Hello,

We sell small household appliances and want to add a round robot vacuum cleaner for flats with hard, level floors. Our buyers want one cheerful little machine that they can start and leave alone, with no app and nothing to set up. We plan on 100,000 a year.

It should take up dust, hair, sand up to 0.5 mm and crumbs up to 1 mm, and wipe the floor as it goes. It should also give off a fine mist of water, switched separately, and shine a UV lamp on the floor. We will make no disinfecting claim for the lamp. When it meets a wall or a chair leg it must get away by itself.

It has to pass under furniture with 70 mm of clearance, be no more than 260 mm across and weigh no more than 600 g dry. Please aim for at least 0.15 m/s, a swept path of at least 170 mm and a wiped path of at least 90 mm. It should hold at least 45 ml of dirt and 40 ml of water.

On one charge it should run for 0.9 hours with everything switched on, at about 5 W. Buyers will recharge it from an ordinary 5 V, 1 A phone charger with a USB micro-B lead, within five hours.

Emptying the dirt, filling the water and changing the cloth must need no tools. People will lay it on its back to change the cloth, and that must not start it. They will also spill water while filling it, and spilt water must not reach the electrics.

Please send us a design with your reasoning, and tell us plainly where it falls short.

Kind regards

**Design reasoning**

## What the floor and the battery ask

Everything on for 0.9 h at 5 W takes 4.5 Wh. One 18650 cell of 3.7 V and 1.5 Ah holds 5.55 Wh, which leaves 19% for ageing and the low-voltage cut-off; whether one is enough is to be tested. The robot is estimated at 490 g dry. With about 48 g of water it weighs 5.3 N, of which 2.3 N rests on the front wheels. Cloth, bristles and rear wheels should drag with about 0.3 N, still to be measured.

## Five choices

| Need | Taken | Weighed against it | Why that loses |
|---|---|---|---|
| Getting away from walls | One motor driving two wheels in a free swivel | Two motors with bump switches | It fits in 260 mm and could turn back from a drop, but adds a motor, a reducer and bump sensing, and level floors need no chosen course |
| Mist | Ultrasonic mesh disc, 1.5 W | Heater | 40 g × 2,260 J/g in 3,240 s is 28 W |
| Lifting dirt | Riser narrower than the mouth | Riser as large as the 50 × 6 mm mouth | 1 l/s gives 3.4 m/s there; the dirt sinks at about 4 m/s |
| Reaching dirt and water | One panel on top | Side drawer | Cell, brushes and main board stand beside the bin |
| Wiping | Sprung plate | Cloth fixed to the base | A rise in the floor would take load off the drive wheels |

## Fitting it under 70 mm

The swivel stands 70 mm ahead of the centre, with a brush on each side behind it. The bin fills the middle and the tank lies behind it. Cell and main board lie left and right; lamps and the opening for the charging socket are at the rear.

The stack behind the centre fills the height. The fan's deck ends 18.5 mm above the floor, its duct at 28.4, the tank's sump starts at 28.7 and the tank's lid ends in a tray rim at 54.7. The crown is at 58.5 and the raised field over panel and keys reaches 61.5.

## A swivel that steers by being blocked

The worm turns 26 teeth, then 14 drive 42: 78 to 1. A mitre pair at the foot of the upright shaft turns the axle. At 10,500 rpm the 28 mm wheels do 135 rpm, or 0.198 m/s.

The upright shaft also tries to turn the carrier. The tyres, 16 mm either side of the swivel, resist this. One wheel then takes (1 + 14/16)/2 = 0.94 of the pull. With friction of 0.75 it slips at 2.3/2 × 0.75/0.94 = 0.9 N, three times the drag. When the body is blocked, a wheel slips and the carrier walks round until it finds a free way.

| Axis | Needs | Gets |
|---|---|---|
| Axle | 0.3 N × 14 mm = 4 mN m | 0.7 × 78 × 0.36 = 20 mN m |
| Swivel, blocked | 2.3 N × 0.75 × 16 mm = 28 mN m, plus up to 7 at the skids | 3.7 × 78 × 0.36 = 104 mN m at stall |
| Each brush | about 3 mN m, estimated | 200 rpm through a 2 to 1 belt that slips in a jam |
| Fan | about 0.7 mN m, estimated | its own motor, 10,500 rpm |

Axle and brushes together load the lay shaft with 4.2/3 + 3 = 4.4 mN m. That is 4.4/(26 × 0.36) = 0.47 mN m at the motor, under its 0.7. At stall the 3 mm upright shaft sees 16 × 104/(π × 27) = 20 MPa, which is little for steel. The plastic teeth and press fits are weaker; their strength at stall is still to be worked out.

## From floor to filter

The brushes' front edges turn inward and throw dirt toward the mouth. Their axes stand 65 mm from the middle and their bristles reach 41 mm, so they sweep to 24 mm from the middle, just past the mouth's ends at 25 mm. Bristles of 35 mm would leave 5 mm untouched at each end. Its rear wall is a soft lip that hangs to 0.1 mm above the floor. The riser is 38 × 5.4 mm and tapers slightly upward, so 1 l/s moves at 5 to 6 m/s. It ends 39 mm above the bin's floor under a slanted roof, so dirt does not fall back. A felt filter leans on ribs, which lets air through most of its face.

The cloth, 110 × 45 mm, hangs by hook tape on a plate with 1.3 mm of travel up and down. All three are cut away at their front corners, about 2 mm clear of the bristles. Two springs of 0.15 N and 0.1 N of weight press it down.

## Keeping water where it belongs

The tank's inside is about 35.3 cm² × 13.7 mm, or 48 ml. The wick's foot reaches just below the tank's floor, into a sump. The lid is a tray under both filler and mist outlet, and a spout leads spilt water through a pipe in the base to the floor. The mist lead climbs over the tray's rim and hangs in a drip loop.

## Pieces at 100,000 a year

This volume pays for injection moulds, so nearly every shape is drafted, with most walls 1.2 to 1.8 mm thick.

| Pieces | Material | Process |
|---|---|---|
| Shell, front arc, panel, keys, collar, base, bin, fan cover, duct hood, pad plate, carrier cap, cell strap | ABS | Injection moulding |
| Gearbox plate and cover, worm, output gear, idling pulley, upright bevel, wheel hubs, spindles | Acetal | Injection moulding |
| Carrier, worm wheel, driving pulley, axle bevel | PA6 | Injection moulding |
| Tank, lid, wick tube, impeller, brush hubs | PP | Injection moulding; brush hubs then drilled |
| Light pipe; lamp window | PC; acrylic without UV absorber | Injection moulding |
| Mouth | TPE | Injection moulding |
| Tyres; filler plug and disc seal | Natural rubber; silicone | Pressed |
| Lay shaft, upright shaft, axle | Steel C10C | Cold heading, knurled |
| Filter and cloth; gasket and cushion | Felt; foam | Die-cut |
| Springs | Stainless steel | Coiled |
| Boards | FR4 | Etched and soldered |

Each gear pair sets acetal against nylon, and so do the skids under the gearbox plate. Motors, cell, mist disc, wick, belts, tufts, hook tape, lamps, switches, connectors, clip, idler pins and screws are bought.

## Leads, build and service

No wire crosses the swivel. Plugs join the main board to the motors, cell, mist disc and two small boards, and two forks hold leads clear of the belts. Only the two motor plugs can be exchanged, and their sockets have the same pin-out.

The drive unit is built on its own, then screwed into the base. Belts, fan, cell and boards follow from above. Front arc, keys, key board and tank are fitted to the shell, which six screws from below close. Bin, panel and cloth come last.

A fingernail lifts the panel, and the filler's plug comes off with it. The bin lifts out by a fin. The mist head pulls out on its lead so that the wick can be changed.

## Against the brief

| Target | Verdict |
|---|---|
| Under 70 mm high | Met, 61.5 mm |
| 260 mm across | Met, 231 mm over the front arc, beyond which the bristles stand out by 3 mm on each side of the front |
| 600 g dry | To be tested; estimated at 490 g |
| 0.15 m/s | To be tested; 0.198 m/s by calculation at 3.7 V, but less as the cell runs down |
| Swept path 170 mm | To be tested; bristles reach 2 × (65 + 41) = 212 mm overall and inward to 65 − 41 = 24 mm from the middle, where the mouth's 25 mm take over, so by calculation no strip is left out. Also to be tested for drag and for touching cloth or mouth |
| Wiped path 90 mm | Met, 110 mm |
| 45 ml dirt, 40 ml water | Met by volume, about 55 and 48 ml; suction to be tested with a full bin, whose dirt covers most of the filter |
| Dust, hair, sand and crumbs | To be tested; depends on the fan giving 1 l/s, and on hair not winding round brushes and axles |
| 0.9 h at about 5 W | To be tested; needs 81% of the cell |
| Charge in five hours | To be tested; 1.5 Ah at 0.5 A is 3 h plus the tail. The micro-B socket itself must still be drawn and tried with ordinary leads |
| Getting away from obstacles | To be tested |
| Start and leave alone | Open until firmware and drop sensors exist; one key starts it, with no app |
| No tools | Met as drawn: a fingernail lifts the panel, a fin the bin, and the cloth peels off its hooks |
| No start on its back | Not yet shown on a flat surface: the keys lie, at their front edges, about 0.1 mm below the field around them and switch after 0.25 mm more, but the tolerances are still to be added up; on a soft one to be tested, as a cushion can press for longer than the 1 s for which a key must be held. A tilt switch on the main board therefore holds the controller in reset once the robot has been tipped over for 0.5 s, which turns off motors, mist and lamps. When it is set upright again, the controller must start with all of them off, in firmware still to be written |
| Spilt water | Not yet met; tray and pipe are there, but the panel's latch slots and the gaps round the keys open outside the tray and still need rims or shields to keep water off cell and boards |
| Mist, switched separately | To be tested; it has its own key and circuit |
| UV lamp | To be tested; three UV-A LEDs of 395 nm at the rear shine through a window in the base |

Weak spots; where no change is named, please tell us whether your buyers can live with them:

- Safety at stairs is missed: nothing senses a drop, so stairs must be blocked off. As a fall could hurt someone below, drop sensors under the rim, at the rear too as a blocked carrier can push the robot backward, must stop the drive motor short of an edge; the robot then waits there to be fetched. Still to be worked out are how many sensors it takes, their places clear of bristles and wheels, their windows and leads, and the distance in which the robot stops.
- Bristles stop about 9 mm short of a wall alongside.
- The wall hangs 4.5 mm above the floor and the brush hubs only 2 mm, so thresholds stop it.
- Soft tyres will bend its course somewhat.
- With both motors stalled, a full cell may give 2.9 A through a 3 A plug until the controller cuts them off. That firmware is still to be written, so each motor also gets a latching comparator on the main board that turns it off without the controller. Its current is still to be set by test, to trip at stall, even on a low cell, but not while the carrier walks round.
- Anyone may look into the UV lamps, so they are weak: three at 10 mA and 3.4 V take 0.1 W. Even if all of it were light, an eye 200 mm away would get 0.1/(π × 0.2²) = 0.8 W/m², where the exempt group of IEC 62471 allows 10 W/m² of UV-A. Their group is still to be confirmed by measurement.

The drop sensors, the micro-B socket and the rims or shields against spilt water are not in the model below yet. They hold up its release, and so do the tests of tilt switch, motor cut-outs, lamps and bristles.

design.py (build123d, millimetres) builds the pieces and their assembly, and ends with product, the parts list, where each made piece names the folder of its shop programs. Part 1 of 3:

FILE: design.py
"""Round floor-cleaning robot with a swivel drive, two side brushes, a fan, a mist head and a UV lamp.

+y is the front, +x the robot's right. Housing pieces keep their heights above the floor.
"""
import functools
import math

from build123d import *


# Moulding
WALL = 1.8  # shell
THIN = 1.5  # inner mouldings
DRAFT = 0.7  # ribs, bosses and bores
SKIN_DRAFT = 1
LEAST_DRAFT = 0.55  # seams, bearings and screw holes
SHUT_DRAFT = 3.5  # edges along which the mould's halves shut on each other
CORNER_R, ROOT_R = 0.7, 0.35  # inside corners: between walls, and at the roots of ribs
PLAY = 0.2  # running fits, on the diameter
PRESS = 0.03  # plastic on a fine knurl, on the diameter: 1.5% of strain at most
SMALL, LARGE = 2.2, 2.6  # tapping screws
PILOT = 0.8  # of the screw's diameter
BOSS_D = {SMALL: 4.8, LARGE: 5.6}
THROUGH_D = {SMALL: 2.5, LARGE: 2.9}

# Body
BODY_R = 115
SKIRT_Z, BEVEL_Z, RIM_R, RIM_Z, CROWN_Z = 4.5, 47.5, 107, 54.5, 58.5
DOME_R = (RIM_R**2 + (CROWN_Z - RIM_Z) ** 2) / (2 * (CROWN_Z - RIM_Z))
NOTCH_W, NOTCH_Z, SILL_Z = 9, 11, 6.9  # for the charging plug
RIB_COUNT, RIB_PITCH, RIB_Y, RIB_L, RIB_W, RIB_H = 8, 5, -57, 21.5, 2.2, 0.6
PLATEAU_W, PLATEAU_Y, PLATEAU_H, PLATEAU_R, PLATEAU_SLOPE, PLATEAU_TILT = 89, -4, 3, 18, 45, 2
# Side ridge: y, then x of the inner foot, the crest and the outer foot, then the crest's height
RIDGE = [(-97, 22, 21, 20, -0.4), (-85, 37.5, 39.5, 42.5, 1), (-70, 53, 57, 60, 2), (-55, 62.5, 69, 73, 3), (-40, 67.5, 78.5, 84, 4),
         (-25, 70.5, 86.5, 93.5, 5), (-10, 72, 91.5, 99, 5.5), (2, 73, 90.5, 97.5, 5.3), (16, 73, 85.5, 91.5, 4.2), (30, 72, 80, 84, 2.8),
         (45, 68, 72, 74.5, 1.3), (61, 62.5, 62, 61.5, -0.4)]
GILLS = [[(63, -17.5), (78, -28), (80, -23), (64, -10)], [(65, -1), (82, -16.5), (83.5, -12), (66, 5.5)],
         [(66, 15.5), (84.5, -6), (85.5, -0.5), (66, 36.5)]]

# Front arc
ARC_R, ARC_BEVEL_Z, ARC_RIM_R, ARC_TOP, ARC_GAP, ARC_BREAK = 115.7, 45.5, 104.5, 2.4, 0.2, 0.8
ARC_EDGE = [(0, 91.5), (90, 27.5), (103.5, 13), (120, 10.5)]  # its rear edge, from the middle outward
ARC_FIX_R, ARC_FIX_ANGLES, ARC_FIX_Z, ARC_END_BREAK = 99, (25, 68, 112, 155), 50, 0.8

# Panel, keys and indicator
PANEL_W, PANEL_L, PANEL_R, PANEL_Y, PANEL_GAP = 75, 46, 13, 24.5, 0.3
LEDGE_Z, LATCH_Z, LATCH_W, LATCH_T, BARB = 56.5, 47.5, 8, 1, 0.5
KEY_W, KEY_L, KEY_X, KEY_Y, KEY_GAP, KEY_BEVEL = 24, 20, 15, 67, 0.35, 0.8
KEY_Z = 59.3  # nowhere above the plateau, so that the robot may lie on its back
KEY_GUIDE_Z, KEY_FOOT_Z, KEY_FLANGE = 56.5, 55.1, 1.1
SCOOP_W, SCOOP_Y, SCOOP_R, SCOOP_SLOPE, SCOOP_FLARE = 14.5, 55, 6, 25, 25  # a ramp for a fingernail, from SCOOP_Y down under the panel's edge
NAIL_Z = 60  # the underside of that edge
PIPE_D, PIPE_Y, PIPE_Z = 2.2, 50.5, 58.2

# Mist head
MIST_Y, COLLAR_D, COLLAR_Z, COLLAR_GAP, DISH_D, OUTLET_D = -23, 26, 58.3, 0.35, 33, 11
NICK_W, NICK_L = 3, 1.2  # in the dish's edge, where the head is prised out
DISH_FOOT_Z, COLLAR_FOOT_Z, SEAL_Z, SEAL_H, SEAL_D, SEAL_SQUEEZE = 54.6, 52.6, 52.4, 2.8, 18.8, 0.25
DISC_D, DISC_T, BUNG_D, BUNG_L = 16, 0.7, 15, 3.5
WICK_D, WICK_FOOT_Z, TUBE_FOOT_Z, TUBE_SEAT_Z = 7, 34, 30.2, 47.7

# Tank of 48 ml, whose lid is a drip tray under the filler and the mist outlet
TANK_W, TANK_Y0, TANK_Y1, TANK_Z0, TANK_Z1, TANK_R, SUMP_D, SUMP_Z = 92, -37, 3.2, 32.8, 48, 4, 16, 28.7
TANK_SCREW_X, TANK_SCREW_YS = 50.5, (-31, -9)
WELD_BITE, WELD_DEPTH = 0.3, 1.2  # shear joint: the lid's lip is so much wider than the tank on each side, and melts in so far
FILLER, FILLER_D, FILLER_Z, FILLER_HOLE_D, TONGUE_R, BREATHER_D = (-27, 12), 10, 54.5, 15, 9.2, 0.4
PLUG_D, PLUG_T, PLUG_BEND, PLUG_PEG_D = 14, 1.2, 0.4, 4.4
TRAY_Y0, TRAY_Z, DRAIN, DRAIN_D, SPOUT_Z, DOWNPIPE_D, DOWNPIPE_Z = -41, 54.7, (41, 11), 5.5, 41, 9.4, 46

# Base
BASE_Z, BASE_RIM_Z = 5, 12
FLOOR_Z = BASE_Z + THIN
BASE_R, BASE_FRONT_R, BASE_STEP_Y = BODY_R - WALL - 0.3, ARC_R - THIN - ARC_GAP - WALL - 0.3, 8
POST_R, POST_ANGLES, POST_Z, POST_BORE = 100, (0, 55, 125, 180, 235, 305), 44, 6.8

# The pad floats on a sprung plate: 0.3 N of springs and 0.1 N of weight press it down, 0.1 N more or less at the stops
PAD_W, PAD_L, PAD_Y, PAD_T, PATCH_W, PATCH_L, PATCH_T, PAD_PLATE_T = 110, 45, -15.5, 1.5, 50, 42, 1, 1.2
PAD_PLATE_Z = PAD_T + PATCH_T
PAD_FLOAT = BASE_Z - PAD_PLATE_Z - PAD_PLATE_T  # up and down
TOWER_X, TOWER_BORE, TOWER_Z, STEM_D, WASHER_D, WASHER_T = 36, 7.2, 24, 4.8, 7, 0.6
PAD_SPRING_D, PAD_SPRING_WIRE, PAD_SPRING_COILS, PAD_SPRING_Z, PAD_SPRING_FREE = 5.9, 0.35, 20, 9, 19

# Swivel drive
SWIVEL_Y, WELL_D, WELL_Z = 70, 52.4, 29
WHEEL_D, WHEEL_W, WHEEL_X, HUB_D, TREADS, LUGS, STRETCH = 28, 8, 16, 23, 20, 6, 0.5
AXLE_Z = WHEEL_D / 2
SHAFT_D, LAY_D, AXLE_L = 3, 2, 39
JOURNAL_D, LAY_JOURNAL_D, WHEEL_SEAT_D, AXLE_COLLAR = 4, 2.5, 2.5, 1  # the steps that gears and wheels are pressed against
CARRIER_W, CARRIER_D, CARRIER_Z, CAP_SCREW_Y = 23, 30, 25.5, 11.5
MODULE, BACKLASH, WORM_D, WORM_L, WORM_SET = 0.5, 0.08, 5, 10, 3.5
WHEEL_TEETH, PINION_TEETH, OUTPUT_TEETH, PULLEY_TEETH, GEAR_W = 26, 14, 42, 28, 3
BEVEL_MODULE, BEVEL_TEETH, BEVEL_FRONT, BEVEL_BACK, BEVEL_D = 0.8, 16, 4.2, 9.7, 14
GEARBOX_Z, GEAR_Z, COVER_Z = WELL_Z + THIN, 32.5, 40
LAY_CENTRES = MODULE * (PINION_TEETH + OUTPUT_TEETH) / 2
SHAFT_TOP_Z, CLIP_Z, CLIP_GROOVE_D, CLIP_T = 48.8, 47.1, 2.3, 0.6  # DIN 6799 2.3
MOUNT_R, MOUNT_ANGLES, MOUNT_CORE_Z = 30, (0, 128, 228), 19
PILLARS = [(-12, -10), (22, 5), (-5, 29.5)]  # from the swivel's axis

# Brushes and idlers
BRUSH_X, BRUSH_Y, BRUSH_R, BRUSH_HUB_D, BRUSH_Z = 65, 42, 41, 24, 2  # the bristles reach past the mouth's ends
BRISTLE_ROOM_D = 2 * (BRUSH_R + 2)  # cut out of the pad's front corners
TUFTS, TUFT_D, TUFT_Z, TUFT_DIP, TUFT_ROOT = 6, 2.2, 4.4, 16, 3.5
RECESS_D, RECESS_Z, SPINDLE_D, HEX_AF, HEX_Z0, HEX_Z1 = 42, 13, 7, 5, 8, 12.6
BELT_D, BELT_Z, SMALL_PULLEY_D, LARGE_PULLEY_D, PULLEY_H = 1.5, 45, 10, 20, 3.8
PULLEY_Z = BELT_Z - PULLEY_H / 2
BELT_CENTRES = math.hypot(BRUSH_X, SWIVEL_Y - BRUSH_Y)
RIGHT_BELT_ANGLE = -math.degrees(math.atan2(SWIVEL_Y - BRUSH_Y, BRUSH_X))
LAY_ANGLE = 180 - RIGHT_BELT_ANGLE - math.degrees(math.acos(LAY_CENTRES / 2 / BELT_CENTRES))  # so that both belts are alike
LAY_X, LAY_Y = LAY_CENTRES * math.cos(math.radians(LAY_ANGLE)), LAY_CENTRES * math.sin(math.radians(LAY_ANGLE))
IDLER_X, IDLER_Y, PIN_D, PIN_L, POCKET_W = 70, -55, 2.5, 24, 11
FINGER_X, FINGER_W, FINGER_SLIT, FINGER_NIB = 9.8, 2.4, 1, 0.22

# 130-size motor
MOTOR_D, MOTOR_FLATS, MOTOR_L, MOTOR_CAP, MOTOR_TABS, MOTOR_TAB_X = 20.1, 15.1, 25, 5, 3, 6.6
MOTOR_SHAFT_D, MOTOR_SHAFT_L, MOTOR_BOSS_D, MOTOR_BOSS_H = 2, 9, 6.1, 1.6
WORM_REACH = 11  # from the motor's face to the lay shaft
MOTOR_X, MOTOR_Y, MOTOR_Z = LAY_X + WORM_REACH, LAY_Y + (MODULE * WHEEL_TEETH + WORM_D) / 2, GEARBOX_Z + MOTOR_FLATS / 2

# Suction
# The fan draws about 1 l/s, which is 5 to 6 m/s in the chimney; sand of 0.5 mm and crumbs of 1 mm sink at 4 m/s
SLOT_W, SLOT_L, SLOT_Y, MOUTH_Z, MOUTH_BEAD, FLANGE_T = 50, 6, 37, 2.5, 0.6, 1.3
LIP_W, LIP_T, LIP_Y, LIP_Z, LIP_SLIT = 46, 0.6, 33.6, 0.1, 1  # the wiper lip, with its thickness at the tip
CHIMNEY_W, CHIMNEY_L, CHIMNEY_Z, ROOF_Z = 38, 5.4, 49, 52.8  # the bin keeps 55 ml under the chimney's top
BIN_W, BIN_REAR, BIN_FRONT, BIN_Z, BIN_WALL, BIN_SLOPE, BIN_GAP = 69, 4.3, 42, 8.3, 1.3, 5, 0.3
BIN_FRONT_R, BIN_REAR_R, BIN_R, GRIP_X, GRIP_L = 7, 10.2, 3.5, 8, 15
SOCKET_DEPTH, SPIGOT_TAPER, SPIGOT_SQUEEZE, FILTER_STANDOFF, FILTER_RIBS = 3, 15, 0.15, 4, 4
OUTLET_X, OUTLET_W, OUTLET_H, OUTLET_Z, FILTER_W, FILTER_H, FILTER_T = 5, 31, 8, 22.7, 36, 48.5, 2
GASKET_T, GASKET_WEB, GASKET_SQUEEZE = 2, 3.5, 0.6
FAN_Y, IMPELLER_D, IMPELLER_Z, VANES, INLET_D = -48, 52, 8, 9, 38
SPIRAL = [(-2, 31), (3, 36)]  # centre's x and radius of the rear and the front half
EXHAUST_W, EXHAUST_Y, VENTS = 21, -40, 4
DECK_Z, DUCT_W, DUCT_Z, DUCT_NECK, DUCT_KNEE = 17, 44, 28.4, 50, 36
DUCT_SCREWS, DECK_SCREW, DECK_PINS = [(-26, 49), (26, 49), (-23, -27)], (43, -24), [(-26, 41), (26, 41)]  # from the fan's axis

# Electrics
CELL_D, CELL_L, CELL_X, CELL_Y, CELL_Z = 18.6, 68, -52, -17, 17  # protected 18650
CRADLE_D, CRADLE_L, CRADLE_YS = 19.4, 69.6, (-42, 3)  # takes packs of up to 19 x 69.5; a foam cushion under the strap holds them
CELL_STOP_L, CELL_STOP_T = 20, 1.6  # a rib in line with each end of the cell takes its blow in a fall
STRAP_Y, STRAP_SPAN, CUSHION_W, CUSHION_L, CUSHION_T, CUSHION_SQUEEZE = -30, 29, 9, 6, 3, 0.9
BOARD_T, BOARD_HOLE = 1.6, 2.4
MAIN_AT, MAIN_W, MAIN_L, MAIN_Z = (72, -10), 44, 46, 12.5
MAIN_SCREWS, MAIN_PEGS = [(-18, -19), (18, 19)], [(18, -19), (-18, 19)]
LAMP_Y, LAMP_W, LAMP_L, LAMP_Z, LAMP_SCREW_X, LAMP_NOSE = -96.5, 49, 16, 10.2, 20.5, 16.2
WINDOW_W, WINDOW_L = 28, 7
KEY_BOARD_W, KEY_BOARD_L, KEY_BOARD_Y, KEY_SCREW_X = 74, 30, 62.5, 33
SWITCH_W, SWITCH_H, SWITCH_BODY_H, SWITCH_HEAD, SWITCH_TRAVEL, SWITCH_PINS = 6, 6, 3.5, 3.5, 0.25, (6.5, 4.5)
KEY_BOARD_Z = KEY_Z - THIN - SWITCH_H - BOARD_T
# JST series: pitch, end walls, depth, height, hole in the board. XH bears 3 A, PH 2 A and ZH 1 A
SERIES = {"XH": (2.5, 2.4, 5.75, 7, 0.95), "PH": (2, 1.9, 4.5, 6, 0.75), "ZH": (1.5, 1.5, 3.5, 4.5, 0.73)}
# Connectors: poles and series. Only the two motors' leads can change places, and their sockets have the same pin-out
CONNECTORS = {"Two-pole": (2, "PH"), "Three-pole": (3, "XH"), "Four-pole": (4, "PH"), "Five-pole": (5, "PH"), "Fine two-pole": (2, "ZH")}
PLUG_GRIP, WIRE_D, CELL_WIRE_D = 2, 1.2, 1.5
# Sockets of the main board: connector, place on the board. The keys lead has a second ground on its fifth pole
MAIN_SOCKETS = {"drive": ("Two-pole", (-9, 19)), "keys": ("Five-pole", (5, 19)), "mist": ("Fine two-pole", (-17, 9)), "fan": ("Two-pole", (-17, -8)),
                "cell": ("Three-pole", (-7.5, -18.5)), "lamp": ("Four-pole", (6, -19))}
KEY_SOCKET, LAMP_SOCKET = ("Five-pole", (-10, -10)), ("Four-pole", (-12, -6.5))
TILT_AT, TILT_D, TILT_H, TILT_PITCH, TILT_HOLE = (8, 0), 5, 11, 2.5, 0.8  # on the main board
UV_LAMPS, UV_LAMP_W, UV_LAMP_L, UV_LAMP_H = [(-8, 0), (0, 0), (8, 0)], 3.5, 2.8, 1.9  # on the lamp board, over the window
KEYS_FORK, DRIVE_FORK = (36, 40.5, 36), (44, 66, 27)  # where a fork holds each of these leads clear of the belts


def polar(r, angle, about=(0, 0)):
    return about[0] + r * math.cos(math.radians(angle)), about[1] + r * math.sin(math.radians(angle))


def both_sides(x, y):
    return [(-x, y), (x, y)]


def shifted(places, by):
    return [(x + by[0], y + by[1]) for x, y in places]


def dome_z(x, y, grow=0):
    return CROWN_Z - DOME_R + math.sqrt((DOME_R + grow) ** 2 - x * x - y * y)


def lean(height, angle=DRAFT):
    return height * math.tan(math.radians(angle))


POSTS = [polar(POST_R, a) for a in POST_ANGLES]
ARC_FIXINGS = [polar(ARC_FIX_R, a) for a in ARC_FIX_ANGLES]
MOUNTS = [polar(MOUNT_R, a) for a in MOUNT_ANGLES]
BRUSHES, IDLERS = both_sides(BRUSH_X, BRUSH_Y), both_sides(IDLER_X, IDLER_Y)
TOWERS = both_sides(TOWER_X, PAD_Y)
STRAP_SCREWS = shifted(both_sides(STRAP_SPAN / 2, 0), (CELL_X, STRAP_Y))
TANK_SCREWS = [at for y in TANK_SCREW_YS for at in both_sides(TANK_SCREW_X, y)]
SWIVEL, FAN, MIST = (0, SWIVEL_Y), (0, FAN_Y), (0, MIST_Y)
ABOVE, LEDGE_UNDER_Z = CROWN_Z + PLATEAU_H + 1, LEDGE_Z - THIN
CUT = Mode.SUBTRACT


# Features that all mouldings share
def prism(outline, root, tip, draft=DRAFT):
    """The outline at height root, drawn to height tip and narrowing on the way."""
    solids = [Solid.extrude_taper(face if face.normal_at().Z > 0 else -face, (0, 0, abs(tip - root)), draft) if draft
              else Solid.extrude(face, (0, 0, abs(tip - root))) for face in outline.faces()]
    return [Pos(0, 0, root) * (s if (tip > root) == (s.center().Z > 0) else s.mirror(Plane.XY)) for s in solids]


def drafted(outline, root, tip, draft=DRAFT, mode=Mode.ADD):
    add(prism(outline, root, tip, draft), mode=mode)


def cones(places, root, tip, d, draft=DRAFT):
    """Round pegs, d across at the root."""
    h, way = abs(tip - root), math.copysign(1, tip - root)
    planes = [Plane((x, y, root), x_dir=(1, 0, 0), z_dir=(0, 0, way)) for x, y in places]
    return [Solid.make_cone(d / 2, d / 2 - lean(h, draft), h, p) if draft else Solid.make_cylinder(d / 2, h, p) for p in planes]


def pegs(places, root, tip, d, draft=DRAFT, mode=Mode.ADD):
    add(cones(places, root, tip, d, draft), mode=mode)


def holes(places, mouth, end, d, draft=0):
    pegs(places, mouth, end, d, draft, CUT)


def bosses(places, root, tip, screw):
    pegs(places, root, tip, BOSS_D[screw] + 2 * lean(abs(tip - root)))


def pilots(places, mouth, end, screw):
    holes(places, mouth, end, PILOT * screw, LEAST_DRAFT)
    holes(places, mouth, mouth + math.copysign(0.3, end - mouth), PILOT * screw + 0.5, 45)


def plate(w, l, r=0, at=(0, 0), turn=0):
    """A rectangle with corners of radius r."""
    with BuildSketch(mode=Mode.PRIVATE) as outline:
        with Locations(at):
            RectangleRounded(w, l, r, rotation=turn) if r > 0 else Rectangle(w, l, rotation=turn)
    return outline.sketch


def polygon(points, r=0):
    with BuildSketch(mode=Mode.PRIVATE) as outline:
        with BuildLine():
            Polyline(*points, close=True)
        make_face()
        if r:
            fillet(outline.vertices(), r)
    return outline.sketch


def rounded(corners, grow=0):
    """An outline through (x, y, radius) corners, grown by so much."""
    with BuildSketch(mode=Mode.PRIVATE) as outline:
        add(polygon([corner[:2] for corner in corners]))
        for x, y, r in corners:
            fillet(outline.vertices().sort_by_distance((x, y, 0))[0], r)
        if grow:
            offset(amount=grow)
    return outline.sketch


def turned(points, mode=Mode.ADD):
    """A section of (radius, height) points, revolved about z."""
    revolve(Plane.XZ * polygon(points), Axis.Z, mode=mode)


def level(edges, z):
    """Those of the edges that lie flat at this height."""
    return edges.filter_by(lambda e: all(abs((e @ t).Z - z) < 0.001 for t in (0, 0.5, 1)))


def blunt(rooms, z, r=CORNER_R):
    """The rooms with their edges at height z rounded."""
    return [room.fillet(r, level(room.edges(), z)) for room in rooms]


def round_roots(piece, z, r=CORNER_R):
    """Rounds the corners in which the last feature meets the floor at height z."""
    fillet(level(piece.edges(Select.LAST), z), r)


def round_joins(piece, r=1):
    """Rounds the upright corners in which the last feature meets a wall."""
    fillet(piece.edges(Select.NEW).filter_by(lambda e: e.bounding_box().size.Z > 3), r)


def ribs(runs, root, tip, t=1.3):
    add([s for a, b in runs for s in prism(plate(math.dist(a, b), t, 0, ((a[0] + b[0]) / 2, (a[1] + b[1]) / 2),
                            math.degrees(math.atan2(b[1] - a[1], b[0] - a[0]))), root, tip)])


def fork(at, turn, root, cores):
    """A post from the height root whose slot pinches a lead on edge; the lead runs through at, along the angle turn."""
    (x, y, z), half = at, cores * (WIRE_D + 0.1) / 2
    way = math.copysign(1, z - root)
    tip = z + way * (half + 1.5)
    drafted(plate(2.6, 6, 0.5, (x, y), turn), root, tip)
    drafted(plate(4, WIRE_D + 0.05, 0, (x, y), turn), tip, z - way * half, mode=CUT)
    drafted(plate(5, WIRE_D + 0.9, 0, (x, y), turn), tip, tip - way * 0.8, 30, CUT)


def lying(d, length, at, along=(1, 0, 0)):
    """A level cylinder with its middle at the given point."""
    return Solid.make_cylinder(d / 2, length, Plane(Vector(at) - Vector(along) * length / 2, z_dir=along))


# Outside
def dome(grow):
    """All that lies under the domed top, grown by so much."""
    return Solid.make_sphere(DOME_R + grow, Plane((0, 0, CROWN_Z - DOME_R), x_dir=(0, 0, -1), z_dir=(0, 1, 0)), -8, 8)


SEAM_LEAN = lean(ABOVE - SKIRT_Z + 1, LEAST_DRAFT)
REAR, FRONT = (BODY_R, BEVEL_Z, RIM_R, 0), (ARC_R, ARC_BEVEL_Z, ARC_RIM_R, ARC_TOP)


@functools.cache
def body(shape, inset=0, top=None, foot=SKIRT_Z):
    """A round body with a bevelled rim, its wall and bevel set in by inset; with top, domed at that height over the shell's crown."""
    foot_r, bevel_z, rim_r, lift = shape
    slope = lean(1, SKIN_DRAFT)
    wall_r = lambda z: foot_r - slope * (z - SKIRT_Z)
    run = (wall_r(bevel_z) - rim_r) / (dome_z(rim_r, 0, lift) - bevel_z)
    edge_z = bevel_z - inset * (math.hypot(1, run) - 1) / (run - slope)
    edge_r = wall_r(edge_z) - inset
    with BuildPart() as solid:
        turned([(0, foot), (wall_r(foot) - inset, foot), (edge_r, edge_z), (edge_r - run * (ABOVE - edge_z), ABOVE), (0, ABOVE)])
        if top is not None:
            add(dome(top), mode=Mode.INTERSECT)
        fillet(solid.edges().filter_by(lambda e: e.is_closed and foot + 1 < e.center().Z < ABOVE - 0.5), 1 if inset else 2)
    return solid.part


def stepped_body(inset=0, foot=SKIRT_Z):
    """The shell's body, whose front is set back to take the front arc."""
    with BuildPart(mode=Mode.PRIVATE) as seat:
        drafted(arc_plan(-ARC_GAP - inset - 2 * SEAM_LEAN), ABOVE - 1, SKIRT_Z - 2, LEAST_DRAFT)
        add(body(FRONT, THIN + ARC_GAP + inset, foot=SKIRT_Z - 3), mode=CUT)
    with BuildPart() as solid:
        add(body(REAR, inset, -inset, foot))
        add(seat.part, mode=CUT)
    return solid.part


def arc_circle():
    """Centre's y and radius of the front arc's rear edge."""
    (_, nose), (x, y) = ARC_EDGE[:2]
    centre = (nose**2 - x * x - y * y) / (2 * (nose - y))
    return centre, nose - centre


def plateau(inset=0, top=None):
    """The raised field that carries the panel and the keys; it ends at the dome, or at another top."""
    centre, radius = arc_circle()
    length, sink = 130, 2 + inset
    spread = sink - inset * math.sqrt(2)
    with BuildPart() as field:
        flank = prism(plate(PLATEAU_W + 2 * spread, length, PLATEAU_R + spread, (0, PLATEAU_Y - spread + length / 2)), -sink, 8, PLATEAU_SLOPE)
        add(Pos(0, 0, CROWN_Z) * Rot(-PLATEAU_TILT, 0, 0) * flank[0])
        add(top or dome(PLATEAU_H - inset), mode=Mode.INTERSECT)
        if not inset:
            fillet(field.faces().filter_by(GeomType.SPHERE)[0].edges().filter_by(lambda e: e.center().Y < 100), 3)
        pegs([(0, centre)], RIM_Z - 5, CROWN_Z + 10, 2 * (radius - 0.3 - inset), mode=Mode.INTERSECT)
    return field.part


def ridge(drop=0):
    """The swept ridge on the right with its three gills; with drop, the hollow under it."""
    sections = []
    for y, inner, crest, outer, high in RIDGE:
        z = lambda x, h: (x, y, dome_z(x, y) + h - drop)
        run_in, run_out, deep, blend = (crest - inner) / high, (outer - crest) / high, high + 1.2, 0.35
        left, right = z(crest - run_in * blend, high - blend), z(crest + run_out * blend, high - blend)
        feet = z(crest - run_in * deep, high - deep), z(crest + run_out * deep, high - deep)
        sections.append(Wire([Edge.make_line(feet[0], left), Edge.make_bezier(left, z(crest, high), right), Edge.make_line(right, feet[1]),
                              Edge.make_line(feet[1], feet[0])]))
    with BuildPart() as swell:
        add(Solid.make_loft(sections))
        for corners in GILLS:
            floor = dome_z(*corners[1]) + 0.5 - drop
            add(prism(gill(corners, THIN if drop else 0), floor + 7, floor, 3), mode=CUT)
    return swell.part


def gill(corners, grow):
    with BuildSketch(mode=Mode.PRIVATE) as outline:
        add(polygon(corners))
        offset(amount=0.3 + grow, kind=Kind.INTERSECTION)
    return outline.sketch


def panel_outline(grow=0, at=(0, PANEL_Y)):
    return plate(PANEL_W + 2 * grow, PANEL_L + 2 * grow, PANEL_R + grow, at)


def key_outline(grow=0):
    """A key about its middle: square at -x, round at +x."""
    with BuildSketch(mode=Mode.PRIVATE) as outline:
        Rectangle(KEY_W + 2 * grow, KEY_L + 2 * grow)
        fillet(outline.vertices().group_by(Axis.X)[-1], KEY_L / 2 + grow - 0.3)
        fillet(outline.vertices().group_by(Axis.X)[0], max(1.2 + grow, 0.4))
    return outline.sketch


KEY_PLACES = [Pos(-KEY_X, KEY_Y) * Rot(0, 0, 180), Pos(KEY_X, KEY_Y)]


def scoop(grow=0):
    """The finger scoop before the panel; grown, the wall under it."""
    edge, ramp = PANEL_Y + PANEL_L / 2, math.radians(SCOOP_SLOPE)
    with BuildPart() as hollow:
        spread = grow + lean(ABOVE - NAIL_Z, SCOOP_FLARE)
        drafted(plate(SCOOP_W + 2 * spread, 2 * (SCOOP_W + spread), SCOOP_R + spread, (0, SCOOP_Y - SCOOP_W)), ABOVE, LEDGE_UNDER_Z + 0.5, SCOOP_FLARE)
        floor = Plane((0, SCOOP_Y, dome_z(0, SCOOP_Y, PLATEAU_H) - 0.3), z_dir=(0, -math.sin(ramp), math.cos(ramp)))
        split(bisect_by=floor.offset(-grow))
        split(bisect_by=Plane((0, edge, 0), z_dir=(0, 1, 0)))
    return hollow.part


def key_bevels():
    """The bevel round each key's well, which leans with the plateau."""
    flare = prism(key_outline(2 * KEY_BEVEL), KEY_BEVEL, -KEY_BEVEL - 0.4, 45)[0]
    return [Plane((x, y, dome_z(x, y, PLATEAU_H)), x_dir=(math.copysign(DOME_R, x), 0, -abs(x)), z_dir=(x, y, DOME_R)) * flare
            for x, y in both_sides(KEY_X, KEY_Y)]


def shell_openings():
    """The panel's recess and the ways through it, the mist outlet, the keys and the indicator."""
    side = PANEL_W / 2 + PANEL_GAP
    return [*blunt(prism(panel_outline(PANEL_GAP + lean(ABOVE - LEDGE_Z)), ABOVE, LEDGE_Z), LEDGE_Z, ROOT_R),
            *prism(bin_outline(BIN_GAP + lean(THIN + 1, 5)), LEDGE_Z + 1, LEDGE_UNDER_Z, 5),
            *cones([FILLER], LEDGE_Z + 1, LEDGE_UNDER_Z, FILLER_HOLE_D, 0), *cones([FILLER], LEDGE_Z + 0.2, LEDGE_Z - 1, FILLER_HOLE_D + 2, 45),
            *(s for at in both_sides(side - 2, PANEL_Y) for s in prism(plate(4, LATCH_W + 1, 0, at), LEDGE_Z + 1, LEDGE_UNDER_Z, 0)),
            scoop(), *cones([(0, PIPE_Y)], ABOVE, LEDGE_UNDER_Z, PIPE_D, 0),
            *cones([MIST], CROWN_Z + 0.5, CROWN_Z - 2.5, DISH_D + 2, 56), *cones([MIST], CROWN_Z, DISH_FOOT_Z, COLLAR_D + 2 * COLLAR_GAP + 0.1),
            *prism(plate(2 * NICK_L, NICK_W, 0, (COLLAR_D / 2 + COLLAR_GAP, MIST_Y)), CROWN_Z, DISH_FOOT_Z + 1.2, 3),
            *(place * s for place in KEY_PLACES for s in prism(key_outline(lean(ABOVE - KEY_GUIDE_Z)), ABOVE, KEY_GUIDE_Z)), *key_bevels(),
            *cones(ARC_FIXINGS, CROWN_Z, ARC_FIX_Z, BOSS_D[SMALL] + 0.7), *cones(ARC_FIXINGS, CROWN_Z, ARC_FIX_Z - THIN, THROUGH_D[SMALL], 0)]


def gate_relief():
    """A pocket behind the panel's rear rim, which takes the stub of the panel's gate."""
    return prism(plate(7, 2, 0, (0, PANEL_Y - PANEL_L / 2)), LEDGE_UNDER_Z - 1, LEDGE_Z + 1.5, SHUT_DRAFT)


def charging_notch():
    """NOTCH_W wide at the height of the plug."""
    foot = SKIRT_Z - 1
    return prism(plate(NOTCH_W + 2 * lean((SILL_Z + NOTCH_Z) / 2 - foot, SHUT_DRAFT), 8, 0, (0, -BODY_R)), foot, NOTCH_Z, SHUT_DRAFT)


@functools.cache
def make_shell():
    swell, hollow = ridge(), ridge(WALL + 0.2)
    key_screws = both_sides(KEY_SCREW_X, KEY_Y)
    frames = [*prism(panel_outline(PANEL_GAP + THIN + 0.2), ABOVE, LEDGE_UNDER_Z),  # round the panel and the keys
              *(place * s for place in KEY_PLACES for s in prism(key_outline(THIN), ABOVE, KEY_GUIDE_Z))]
    with BuildPart(mode=Mode.PRIVATE) as ceiling:
        add(dome(PLATEAU_H - WALL))
        add(frames, mode=CUT)
        fillet(ceiling.edges(Select.NEW), CORNER_R)
    with BuildPart(mode=Mode.PRIVATE) as fittings:  # what hangs under the top
        for at in both_sides(PANEL_W / 2 + PANEL_GAP + 0.85, PANEL_Y):
            drafted(plate(1.7, LATCH_W + 2, 0, at), LEDGE_UNDER_Z, LATCH_Z)
        add(scoop(THIN))
        pegs([(0, PIPE_Y)], ABOVE, LEDGE_UNDER_Z, PIPE_D + 2 * THIN + 0.4)
        pegs([MIST], CROWN_Z, DISH_FOOT_Z, DISH_D + 6, 50)  # its foot drips into the tank's tray
        fork(KEYS_FORK, -45, LEDGE_UNDER_Z + 0.3, CONNECTORS[KEY_SOCKET[0]][0])
    with BuildPart(mode=Mode.PRIVATE) as posts:
        pegs(ARC_FIXINGS, CROWN_Z, ARC_FIX_Z - THIN, BOSS_D[SMALL] + 0.7 + 2 * THIN)
        bosses(POSTS, ABOVE, POST_Z, LARGE)
        bosses(TANK_SCREWS, ABOVE, TANK_Z1 + THIN, SMALL)
        bosses(key_screws, ABOVE, KEY_BOARD_Z + BOARD_T, SMALL)
    with BuildPart(mode=Mode.PRIVATE) as room:
        add(stepped_body(WALL, SKIRT_Z - 1))
        add(frames, mode=CUT)
        add([plateau(WALL, ceiling.part), hollow, hollow.mirror(Plane.YZ)])
        add(posts.solids(), mode=CUT)
        fillet(room.edges(Select.NEW).filter_by(lambda e: e.is_closed), ROOT_R)  # small, so that no sink shows on the top
        add(fittings.solids(), mode=CUT)
    with BuildPart() as shell:
        add(stepped_body())
        add([plateau(), swell, swell.mirror(Plane.YZ)])
        grip = prism(plate(RIB_L, RIB_W, RIB_W / 2 - 0.05), -0.3, RIB_H, 30)[0]
        add([Pos(0, y, dome_z(0, y)) * Rot(math.degrees(math.asin(-y / DOME_R)), 0, 0) * grip
             for y in (RIB_Y - k * RIB_PITCH for k in range(RIB_COUNT))])
        add(room.part, mode=CUT)
        add(shell_openings(), mode=CUT)
        add([*charging_notch(), *gate_relief()], mode=CUT)
        pilots(POSTS, POST_Z, dome_z(POST_R, 0) - WALL + 0.5, LARGE)  # cored into the wall, against sink
        pilots(TANK_SCREWS, TANK_Z1 + THIN, dome_z(*TANK_SCREWS[0]) - 1, SMALL)
        pilots(key_screws, KEY_BOARD_Z + BOARD_T, dome_z(KEY_SCREW_X, KEY_Y, PLATEAU_H) - WALL, SMALL)
    return shell.part


def arc_plan(inset=0):
    """All that lies ahead of the front arc's rear edge."""
    nose, knee, elbow, end = ARC_EDGE
    left = lambda p: (-p[0], p[1])
    with BuildSketch(mode=Mode.PRIVATE) as plan:
        with BuildLine():
            ThreePointArc(left(knee), nose, knee)
            Polyline(knee, elbow, end, (end[0], 130), (-end[0], 130), left(end), left(elbow), left(knee))
        make_face()
        fillet([v for v in plan.vertices() if knee[0] - 1 < abs(v.X) < end[0] - 1], 6)
        if inset:
            offset(amount=-inset, kind=Kind.INTERSECTION)
    return plan.sketch


def arc_room():
    return body(FRONT, THIN, ARC_TOP - THIN - 0.1, SKIRT_Z - 1)


def arc_end_facet(end):
    """Breaks the inner corner of an end face, from its whole width at the foot to nothing under the bevel. The mould parts along
    the facet's edge, which leans by 3.4 degrees, while the seam that shows stays upright."""
    inner, outer = (Vector(v) for v in end.vertices().group_by(Axis.Z)[0].sort_by(Axis.X))
    tip = Vector(end.vertices().group_by(Axis.Z)[1][0])
    with BuildPart(mode=Mode.PRIVATE) as facet:
        drafted(plate(4, 4, 0, (inner.X, inner.Y)), SKIRT_Z - 1, tip.Z, 0)
        split(bisect_by=Plane(outer, z_dir=(tip - outer).cross(inner + (0, ARC_END_BREAK) - outer)))
    return facet.part


@functools.cache
def make_front_arc():
    with BuildPart() as arc:
        add(body(FRONT, 0, ARC_TOP))
        drafted(arc_plan(-SEAM_LEAN), SKIRT_Z - 2, ABOVE - 1, LEAST_DRAFT, Mode.INTERSECT)
        crown = arc.faces().filter_by(GeomType.SPHERE)[0]
        chamfer(crown.edges().filter_by(lambda e: math.hypot((e @ 0.5).X, (e @ 0.5).Y) < ARC_RIM_R - 2), ARC_BREAK)
        add(arc_room(), mode=CUT)
        facet = arc_end_facet(arc.faces().filter_by(GeomType.PLANE).sort_by(Axis.X)[-1])
        add([facet, facet.mirror(Plane.YZ)], mode=CUT)
        top = dome_z(ARC_FIX_R, 0, ARC_TOP)
        bosses(ARC_FIXINGS, top - 1, ARC_FIX_Z, SMALL)
        pilots(ARC_FIXINGS, ARC_FIX_Z, top - THIN, SMALL)
    return arc.part


BARB_Z = LATCH_Z - 0.35


def latch_section(side):
    """An arm that runs on below the panel's rim. Its sloping barb holds the filler's plug down, and lets go when a nail lifts the panel's edge."""
    tip = side + PANEL_GAP + BARB
    return [(side - LATCH_T - 0.2, LEDGE_Z + 0.5), (side - 0.1, LEDGE_Z + 0.5), (side - 0.1, LEDGE_Z), (side + 0.05, LATCH_Z + 0.2),
            (tip, BARB_Z), (side - 0.1, LATCH_Z - 2.2), (side - LATCH_T + 0.1, LATCH_Z - 2.2)]


def nail_notch():
    return prism(plate(SCOOP_W + 1.5, 3.5, 0, (0, PANEL_Y + PANEL_L / 2)), LEDGE_Z - 1, NAIL_Z, SHUT_DRAFT)


def make_panel():
    """The lid of both the dust bin and the filler: it rests on the bin's rim and carries the filler's plug."""
    with BuildPart(mode=Mode.PRIVATE) as room:
        drafted(panel_outline(-LATCH_T - 0.3), LEDGE_Z - 1, ABOVE)
        add(dome(PLATEAU_H - THIN), mode=Mode.INTERSECT)
    with BuildPart() as panel:
        drafted(panel_outline(), LEDGE_Z, ABOVE, SKIN_DRAFT)
        add(dome(PLATEAU_H), mode=Mode.INTERSECT)
        fillet(panel.faces().filter_by(GeomType.SPHERE)[0].edges(), 0.5)
        add(room.part, mode=CUT)
        with BuildPart(mode=Mode.PRIVATE) as arm:
            extrude(Plane.XZ.offset(-PANEL_Y) * polygon(latch_section(PANEL_W / 2)), LATCH_W, both=True)
            drafted(plate(2 * PANEL_W, LATCH_W, 0, (0, PANEL_Y)), LEDGE_Z + 1, LATCH_Z - 3, SHUT_DRAFT, Mode.INTERSECT)
        add([arm.part, arm.part.mirror(Plane.YZ)])
        with BuildPart(mode=Mode.PRIVATE) as lip:
            drafted(bin_outline(-BIN_WALL - 0.15), ABOVE, LEDGE_Z + BIN_WALL)
            drafted(bin_outline(-BIN_WALL - 1.3), LEDGE_Z, ABOVE, mode=CUT)
            pegs([FILLER], ABOVE, PLUG_Z + PLUG_T, PLUG_PEG_D + 0.1)
            holes([FILLER], PLUG_Z, ABOVE, PLUG_PEG_D - 2.2, DRAFT)
            add(dome(PLATEAU_H - THIN / 2), mode=Mode.INTERSECT)
        add(lip.part)
        add(nail_notch(), mode=CUT)
    return panel.part


def make_key():
    """Goes in from below; its flange keeps it in the shell."""
    with BuildPart() as key:
        drafted(key_outline(-KEY_GAP), KEY_FOOT_Z, KEY_Z, LEAST_DRAFT)
        fillet(key.edges().group_by(Axis.Z)[-1], 0.8)
        drafted(key_outline(KEY_FLANGE - KEY_GAP + 0.2), KEY_FOOT_Z, KEY_FOOT_Z + KEY_FLANGE)
        drafted(key_outline(-KEY_GAP - 1.2), KEY_FOOT_Z, KEY_Z - THIN, mode=CUT)
        pegs([(0, 0)], KEY_Z - THIN, KEY_FOOT_Z + 0.8, SWITCH_HEAD + 2.4)  # takes the switch's stem
        bore(SWITCH_HEAD - 0.06, KEY_FOOT_Z + 0.8, KEY_Z - THIN)
    return key.part


def make_light_pipe():
    """Shut in between the shell and the key board; its foot is a cup over the indicator."""
    r, h, foot = (PIPE_D - PLAY) / 2, PIPE_Z - LEDGE_UNDER_Z, KEY_BOARD_Z + BOARD_T + PLAY - LEDGE_UNDER_Z
    with BuildPart() as pipe:
        turned([(0, -1.5), (1.8, -1.5), (1.9, foot), (3.1, foot), (3, 0), (r, 0), (r, 2.5), (r - 0.1, h - 0.3), (r - 0.4, h), (0, h)])
    return pipe.part


def collar_notch():
    """The way out for the mist disc's two leads, and the hold for a nail; it faces the nick in the dish."""
    return prism(plate(8.5, NICK_W + 0.5, 0, (COLLAR_D / 2 - 1, 0)), COLLAR_FOOT_Z - 1, COLLAR_Z - THIN, SHUT_DRAFT)


def make_mist_collar():
    """Its inner ring grips the disc's seal. Collar, seal and disc lift out as one head, on their lead, to change the wick."""
    r, mouth, under, grip, seal_top = COLLAR_D / 2, OUTLET_D / 2, COLLAR_Z - THIN, SEAL_D / 2 - SEAL_SQUEEZE, SEAL_Z + SEAL_H
    with BuildPart() as collar:
        turned([(mouth + 0.6, COLLAR_Z), (r - 0.1, COLLAR_Z), (r, COLLAR_FOOT_Z), (r - 1.2, COLLAR_FOOT_Z), (r - 1.3, under),
                (grip + 1.3, under), (grip + 1.2, COLLAR_FOOT_Z), (grip + 0.3, COLLAR_FOOT_Z), (grip, COLLAR_FOOT_Z + 0.4), (grip - 0.05, under),
                (mouth + 1.8, under), (mouth + 1.5, seal_top), (mouth - 1.3, seal_top), (mouth - 1.3, seal_top + 0.6), (mouth - 0.3, under + 0.3)])
        fillet(collar.edges().group_by(Axis.Z)[-1], 0.6)
        add(collar_notch(), mode=CUT)
    return collar.part


# Dust bin's plan, which fills the panel's recess but for the filler's corner
def bin_outline(grow=0):
    side, notch = BIN_W / 2, TONGUE_R + 2 * BIN_GAP
    x, y = FILLER[0] + notch, FILLER[1] + notch
    return rounded([(side, BIN_REAR, BIN_REAR_R), (side, BIN_FRONT, BIN_FRONT_R), (-side, BIN_FRONT, BIN_FRONT_R), (-side, y, BIN_R), (x, y, notch),
                    (x, BIN_REAR, BIN_R)], grow)


def idler_hood(grow=0):
    """The room of one idler about its own axis, from the base's underside up."""
    r, foot = WHEEL_D / 2 + 1.5 + grow, BASE_Z - 1 + 2 * bool(grow)
    knee = (r * math.cos(math.radians(3)), AXLE_Z + r * math.sin(math.radians(3)))
    heel = (knee[0] + lean(knee[1] - foot, 3), foot)
    with BuildPart() as hood:
        with BuildSketch(Plane.YZ):
            with BuildLine():
                Polyline((-knee[0], knee[1]), (-heel[0], foot), heel, knee)
                ThreePointArc(knee, (0, AXLE_Z + r), (-knee[0], knee[1]))
            make_face()
        extrude(amount=POCKET_W, both=True)
        drafted(plate(POCKET_W + 2 * grow + 0.4, 4 * r), BASE_Z - 1, AXLE_Z + r + 1, mode=Mode.INTERSECT)
        fillet(hood.edges().filter_by(lambda e: abs((e @ 0.5).X) > 1 and (e @ 0.5).Z > foot + 1), CORNER_R + grow)
    return hood.part


def pin_slot():
    """A round seat at the top of a slot; two pairs of fingers snap in under the pin."""
    nib, low = PIN_D / 2 - FINGER_NIB, AXLE_Z - 1.1
    with BuildPart() as slot:
        extrude(Plane.YZ * polygon([(-1.7, BASE_Z - 1), (1.7, BASE_Z - 1), (PIN_D / 2 + 0.03, AXLE_Z), (-PIN_D / 2 - 0.03, AXLE_Z)]), PIN_L,
                both=True)
        for x in (-FINGER_X, FINGER_X):
            for s in (-1, 1):
                extrude(Plane.YZ.offset(x) * polygon([(s * 1.6, low - 2), (s * nib, low), (s * nib, AXLE_Z), (s * 1.6, AXLE_Z)]), FINGER_W / 2 + 0.2,
                        both=True, mode=CUT)
        add(lying(PIN_D, 2 * PIN_L, (0, 0, AXLE_Z)))
        drafted(plate(PIN_L + 0.7, 8), BASE_Z - 1, AXLE_Z + 3, mode=Mode.INTERSECT)
    return slot.part


def spiral(grow=0):
    """The fan's scroll and its exhaust, about the fan's axis. The impeller turns clockwise, seen from above."""
    (x0, r0), (x1, r1) = SPIRAL
    right, inner = x1 + r1 + grow, x1 + r1 - EXHAUST_W - grow
    tongue = (inner, -math.sqrt((r0 + grow) ** 2 - (inner - x0) ** 2))
    with BuildSketch(mode=Mode.PRIVATE) as outline:
        with BuildLine():
            ThreePointArc(tongue, (x0, -r0 - grow), (x0 - r0 - grow, 0))
            ThreePointArc((x0 - r0 - grow, 0), (x1, r1 + grow), (right, 0))
            Polyline((right, 0), (right, EXHAUST_Y - grow), (inner, EXHAUST_Y - grow), tongue)
        make_face()
        fillet(outline.vertices().sort_by_distance((*tongue, 0))[0], 2.5 - grow)
    return outline.sketch


def slot_outline(grow=0):
    return plate(SLOT_W + 2 * grow, SLOT_L + 2 * grow, 2 + grow, (0, SLOT_Y))


def underside_rooms():
    """What the mould's lower half forms: the wheel well, the brush recesses, the idler pockets, the screw wells, the pad's towers and the downpipe."""
    hood, slot = idler_hood(), pin_slot()
    return [*cones([SWIVEL], BASE_Z - 1, WELL_Z, WELL_D), *blunt(cones(BRUSHES, BASE_Z - 1, RECESS_Z, RECESS_D + 0.5, 12), RECESS_Z),
            *(Pos(*at) * s for at in IDLERS for s in (hood, slot)), *blunt(cones(POSTS, BASE_Z - 1, POST_Z - WALL, POST_BORE), POST_Z - WALL, ROOT_R),
            *cones(shifted(MOUNTS, SWIVEL), BASE_Z - 1, MOUNT_CORE_Z, 3.4),
            *blunt(cones(TOWERS, BASE_Z - 1, TOWER_Z, TOWER_BORE, LEAST_DRAFT), TOWER_Z, ROOT_R),
            *cones(TOWERS, BASE_Z - 1, BASE_Z + 0.6, TOWER_BORE + 3, 45), *cones([DRAIN], BASE_Z - 1, DOWNPIPE_Z - 1, DOWNPIPE_D, LEAST_DRAFT)]

@functools.cache
def make_base():
    mounts, fan_screws = shifted(MOUNTS, SWIVEL), shifted([*DUCT_SCREWS, DECK_SCREW], FAN)
    main_screws, main_pegs, lamp_screws = shifted(MAIN_SCREWS, MAIN_AT), shifted(MAIN_PEGS, MAIN_AT), both_sides(LAMP_SCREW_X, LAMP_Y)
    root = FLOOR_Z - 0.5
    with BuildPart(mode=Mode.PRIVATE) as tray:
        for r, keep in ((BASE_R, plate(3 * BODY_R, BODY_R + BASE_STEP_Y, 0, (0, (BASE_STEP_Y - BODY_R) / 2))), (BASE_FRONT_R, None)):
            with BuildPart(mode=Mode.PRIVATE) as disc:
                pegs([(0, 0)], BASE_Z, BASE_RIM_Z, 2 * r, 2)
                if keep:
                    drafted(keep, BASE_Z - 1, BASE_RIM_Z + 1, mode=Mode.INTERSECT)
            add(disc.part)
        holes([(0, 0)], BASE_RIM_Z, FLOOR_Z, 2 * (BASE_FRONT_R - THIN), DRAFT)
    with BuildPart(mode=Mode.PRIVATE) as scroll:
        drafted(spiral(THIN), root, DECK_Z)
        drafted(spiral(lean(DECK_Z - FLOOR_Z)), DECK_Z, root - 1, mode=CUT)
    with BuildPart(mode=Mode.PRIVATE) as cradle:
        ribs([((CELL_X - CRADLE_D / 2 - 2, y), (CELL_X + CRADLE_D / 2 + 2, y)) for y in CRADLE_YS], root, CELL_Z - 2)
        add(lying(CRADLE_D, CRADLE_L, (CELL_X, CELL_Y, CELL_Z + (CRADLE_D - CELL_D) / 2), (0, 1, 0)), mode=CUT)
    with BuildPart() as base:
        add([tray.part, Pos(*FAN) * scroll.part, *cradle.solids()])
        pegs([SWIVEL], root, WELL_Z, WELL_D + 2 * THIN)
        bosses(mounts, root, WELL_Z, LARGE)
        round_joins(base)
        pegs(BRUSHES, root, RECESS_Z + THIN, RECESS_D + 2 * THIN - 0.3, 12)
        fillet(level(base.edges(), RECESS_Z + THIN), CORNER_R + THIN)
        pegs(BRUSHES, RECESS_Z + 1, PULLEY_Z - 0.1, SPINDLE_D + 3.6)
        round_roots(base, RECESS_Z + THIN)
        hood = idler_hood(THIN)
        add([Pos(*at) * hood for at in IDLERS])
        pegs(POSTS, root, POST_Z + THIN, POST_BORE + 2 * THIN + 0.1)
        ribs([(polar(POST_R + 3.8, a), polar(BASE_FRONT_R - 1, a)) for a in POST_ANGLES], root, BASE_RIM_Z - 0.5)
        round_joins(base)
        ribs([((s * 26, SWIVEL_Y - 8), (s * (BRUSH_X - 19), BRUSH_Y + 6))
              for s in (-1, 1)] + [((s * (IDLER_X - 2), IDLER_Y - 15), polar(BASE_FRONT_R - 1, 270 + s * 45)) for s in (-1, 1)], root, BASE_RIM_Z - 1)
        round_joins(base)
        bosses(fan_screws, root, DECK_Z, LARGE)
        round_joins(base)
        pegs(TOWERS, root, TOWER_Z + THIN, TOWER_BORE + 2 * THIN, LEAST_DRAFT)
        pegs([DRAIN], root, DOWNPIPE_Z, DOWNPIPE_D + 2.6, LEAST_DRAFT)  # leads spilt water from the tank's tray to the floor
        bosses(STRAP_SCREWS, root, CELL_Z, SMALL)
        ribs([((CELL_X, CELL_Y + s * CRADLE_L / 2), (CELL_X, CELL_Y + s * (CRADLE_L / 2 + CELL_STOP_L))) for s in (-1, 1)], root,
             CELL_Z - 4, CELL_STOP_T)  # end stops; the front one runs into the brush's dome
        round_joins(base)
        bosses(main_screws, root, MAIN_Z, SMALL)
        pegs(main_pegs, root, MAIN_Z, 3.8)
        pegs(main_pegs, MAIN_Z, MAIN_Z + BOARD_T + 0.5, BOARD_HOLE - PLAY, 4)
        bosses(lamp_screws, root, LAMP_Z, SMALL)
        fork(DRIVE_FORK, 90, root, 2)
        fillet(level(base.edges(), FLOOR_Z), CORNER_R)
        for at in IDLERS:
            drafted(plate(PIN_L + 3.5, PIN_D + 3.2, 1, at), root, AXLE_Z + 3)
            fillet(base.edges(Select.NEW), CORNER_R)
        drafted(plate(NOTCH_W + 5, 8, 0, (0, -BASE_R)), BASE_RIM_Z + 1, FLOOR_Z, mode=CUT)
        drafted(plate(NOTCH_W - 0.5, 4, 0, (0, 2.15 - BODY_R)), BASE_Z, SILL_Z)  # the sill of the charging socket
        add(underside_rooms(), mode=CUT)
        for at in [finger for idler in IDLERS for finger in shifted(both_sides(FINGER_X, 0), idler)]:  # sets the fingers free
            drafted(plate(FINGER_W + FINGER_SLIT, 8, 0, at), AXLE_Z + 4, AXLE_Z - 0.3, mode=CUT)
            for slit in shifted(both_sides((FINGER_W + FINGER_SLIT) / 2, 0), at):
                drafted(plate(FINGER_SLIT + 0.2, 8, 0, slit), AXLE_Z + 4, FLOOR_Z, LEAST_DRAFT, CUT)
        holes(BRUSHES, PULLEY_Z, RECESS_Z - 0.5, SPINDLE_D + PLAY + 0.1, LEAST_DRAFT)
        holes(POSTS, POST_Z + THIN, POST_Z, BOSS_D[LARGE] + 0.8, 8)
        holes(POSTS, POST_Z, POST_Z - WALL, THROUGH_D[LARGE])
        holes(TOWERS, TOWER_Z, TOWER_Z + THIN, STEM_D + 0.3)
        holes([DRAIN], DOWNPIPE_Z, DOWNPIPE_Z - 1, DOWNPIPE_D - 2 * lean(DOWNPIPE_Z - BASE_Z, LEAST_DRAFT) + 2 * lean(1, 20), 20)
        drafted(slot_outline(THIN + 0.05), FLOOR_Z, BASE_Z, 0, CUT)
        drafted(plate(WINDOW_W, WINDOW_L, 2, (0, LAMP_Y)), FLOOR_Z, BASE_Z, 0, CUT)
        for k in range(VENTS):
            drafted(plate(EXHAUST_W - 3, 3.2, 1, (sum(SPIRAL[1]) - EXHAUST_W / 2, FAN_Y + EXHAUST_Y + 3 + 4.8 * k)), FLOOR_Z, BASE_Z, 0, CUT)
        pilots(mounts, WELL_Z, MOUNT_CORE_Z, LARGE)
        pilots(fan_screws, DECK_Z, FLOOR_Z + 1.5, LARGE)
        pilots(STRAP_SCREWS, CELL_Z, FLOOR_Z, SMALL)
        pilots(main_screws, MAIN_Z, FLOOR_Z, SMALL)
        pilots(lamp_screws, LAMP_Z, BASE_Z, SMALL)
    return base.part


CUSHION_TOP = CELL_D / 2 + CUSHION_T - CUSHION_SQUEEZE  # over the cell's axis


def strap_room(grow=0, length=9):
    """An arch that clears the thickest cell, with a flat roof for the cushion."""
    side, roof, flat = CRADLE_D / 2 + grow, CUSHION_TOP + grow, CUSHION_W / 2 + 0.3 + grow / 2
    half = [(side + lean(6 + grow / 2, SHUT_DRAFT), -1), (side, 5 + grow / 2), (flat, roof)]
    return extrude(Plane.XZ * polygon([*half, *[(-x, z) for x, z in half[::-1]]]), length / 2, both=True, mode=Mode.PRIVATE)


def make_cell_strap():
    with BuildPart() as strap:
        add(strap_room(THIN, 8))
        drafted(plate(2 * CELL_D, 7), 0, CELL_D, mode=Mode.INTERSECT)
        drafted(plate(STRAP_SPAN + 7, 7, 3), 0, THIN)
        add(strap_room(), mode=CUT)
        holes(both_sides(STRAP_SPAN / 2, 0), THIN, 0, THROUGH_D[SMALL])
    return strap.part


def make_cell_cushion():
    with BuildPart() as cushion:
        extrude(plate(CUSHION_W, CUSHION_L, 1), CUSHION_T)
    return cushion.part


def make_lamp_window():
    """Two pegs reach up to the lamp board, which shuts it in."""
    with BuildPart() as window:
        drafted(plate(WINDOW_W + 5, WINDOW_L + 3, 2), 0, 1.2)
        drafted(plate(WINDOW_W - PLAY, WINDOW_L - PLAY, 2), 0, -THIN, 0)
        chamfer(window.edges().group_by(Axis.Z)[0], 0.3)
        drafted(plate(WINDOW_W - 2.6, WINDOW_L - 2.6, 1), 1.2, -0.2, 3, CUT)
        pegs(both_sides(WINDOW_W / 2 + 0.8, 0), 1.2, LAMP_Z - FLOOR_Z - PLAY, 2.2, 2)
    return window.part


def make_pad():
    with BuildPart() as pad:
        extrude(plate(PAD_W, PAD_L, 4), PAD_T)
        holes(shifted(BRUSHES, (0, -PAD_Y)), 0, PAD_T, BRISTLE_ROOM_D)
    return pad.part


def make_hook_patch():
    with BuildPart() as patch:
        extrude(plate(PATCH_W, PATCH_L, 1), PATCH_T)
        holes(both_sides(BRUSH_X - PAD_W / 4, BRUSH_Y - PAD_Y), 0, PATCH_T, BRISTLE_ROOM_D + 2)  # at both corners, so that it fits left and right
    return patch.part


STEM_Z = TOWER_Z + THIN + PAD_FLOAT


def stem_cores():
    return [*cones(TOWERS, PAD_PLATE_Z, PAD_SPRING_Z - THIN, TOWER_BORE - 3), *cones(TOWERS, PAD_SPRING_Z - THIN, STEM_Z - 8, STEM_D - 2.4)]


def make_pad_plate():
    """Backs the whole pad. Its two stems slide in the base's towers, with play enough to lie flat on an uneven floor."""
    top = PAD_PLATE_Z + PAD_PLATE_T
    with BuildPart() as backing:
        drafted(plate(PAD_W, PAD_L, 4, (0, PAD_Y)), PAD_PLATE_Z, top, SKIN_DRAFT)
        holes(BRUSHES, top, PAD_PLATE_Z, BRISTLE_ROOM_D + 2 * lean(PAD_PLATE_T, SKIN_DRAFT), SKIN_DRAFT)
        pegs(TOWERS, top, PAD_SPRING_Z, TOWER_BORE - 0.4, LEAST_DRAFT)
        pegs(TOWERS, PAD_SPRING_Z, STEM_Z, STEM_D, LEAST_DRAFT)
        chamfer(backing.edges().group_by(Axis.Z)[-1], 0.3)
        add(stem_cores(), mode=CUT)
        pilots(TOWERS, STEM_Z, STEM_Z - 8, SMALL)
    return backing.part


def coil(d, wire, length):
    with BuildPart() as spring:
        pegs([(0, 0)], 0, length, d, 0)
        holes([(0, 0)], 0, length, d - 2 * wire)
    return spring.part


def make_pad_spring():
    return coil(PAD_SPRING_D, PAD_SPRING_WIRE, TOWER_Z - PAD_SPRING_Z)


# Gears
PRESSURE_ANGLE = math.radians(20)


def flank(teeth, module):
    """Radius and half angle of an involute tooth at its root, where the involute starts, midway, and at its tip."""
    pitch = module * teeth / 2
    base, root, tip = pitch * math.cos(PRESSURE_ANGLE), pitch - 1.25 * module, pitch + module
    involute = lambda a: math.tan(a) - a
    half = lambda r: math.degrees((math.pi * module / 2 - BACKLASH) / (2 * pitch) + involute(PRESSURE_ANGLE) - involute(math.acos(min(base / r, 1))))
    start = max(base, root + 0.05)
    return [(r, half(r)) for r in (root, start, (start + tip) / 2, tip)]


def tooth_outline(teeth, points):
    """All teeth of a wheel; the first points along +x."""
    edges = []
    for k in range(teeth):
        rise, fall, after = ([polar(r, 360 * j / teeth + way * a) for r, a in points] for j, way in ((k, -1), (k, 1), (k + 1, -1)))
        edges += [Edge.make_line(rise[0], rise[1]), Edge.make_three_point_arc(*rise[1:]), Edge.make_line(rise[3], fall[3]),
                  Edge.make_three_point_arc(*fall[:0:-1]), Edge.make_line(fall[1], fall[0]), Edge.make_line(fall[0], after[0])]
    return Face(Wire(edges))


def spur(teeth, z0, z1):
    extrude(Pos(0, 0, z0) * tooth_outline(teeth, flank(teeth, MODULE)), z1 - z0, dir=(0, 0, 1))


def bore(d, z0, z1):
    """A bore with a lead-in at z0."""
    holes([(0, 0)], z0, z1, d)
    holes([(0, 0)], z0, z0 + math.copysign(0.4, z1 - z0), d + 0.6, 45)


WORM_PITCH, VENT_D = math.pi * MODULE, 1.2
WORM_WHEEL_Z = MOTOR_Z - GEAR_W / 2 - GEAR_Z  # over the pinion's foot


@functools.cache
def make_worm():
    """Single start, right-handed."""
    root, tip = WORM_D / 2 - 1.25 * MODULE, WORM_D / 2 + MODULE
    half = lambda r: WORM_PITCH / 4 + BACKLASH / 4 + (r - WORM_D / 2) * math.tan(PRESSURE_ANGLE)
    groove = Solid.sweep((Plane.XZ * polygon([(root, -half(root)), (tip + 0.1, -half(tip + 0.1)), (tip + 0.1, half(tip + 0.1)),
                            (root, half(root))])).face(),
                         Edge.make_helix(WORM_PITCH, WORM_PITCH, WORM_D / 2), is_frenet=True)
    with BuildPart() as worm:
        add(Solid.make_cylinder(tip, WORM_L, Plane.XY.rotated((0, 0, 60))))
        for k in range(-1, round(WORM_L / WORM_PITCH) + 1):
            add(Pos(0, 0, k * WORM_PITCH) * groove, mode=CUT)
        bore(MOTOR_SHAFT_D - PRESS, 0, MOTOR_SHAFT_L - WORM_SET)  # the shaft's end stops on its floor
        holes([(0, 0)], MOTOR_SHAFT_L - WORM_SET, WORM_L, VENT_D)
    return worm.part


@functools.cache
def make_worm_wheel():
    with BuildPart() as wheel:
        spur(PINION_TEETH, 0, WORM_WHEEL_Z)
        spur(WHEEL_TEETH, WORM_WHEEL_Z, WORM_WHEEL_Z + GEAR_W)  # straight teeth, which leave the mould without turning
        bore(LAY_D - PRESS, WORM_WHEEL_Z + GEAR_W, 0)
    return wheel.part


OUTPUT_HUB = 6


@functools.cache
def make_output_gear():
    with BuildPart() as gear:
        spur(OUTPUT_TEETH, 0, GEAR_W)
        holes([(0, 0)], GEAR_W, THIN, MODULE * OUTPUT_TEETH - 4, 3)
        pegs([(0, 0)], THIN, OUTPUT_HUB, SHAFT_D + 3.2)
        bore(SHAFT_D - PRESS, 0, OUTPUT_HUB)
    return gear.part


PULLEY_GEAR_Z = COVER_Z + THIN + 0.2
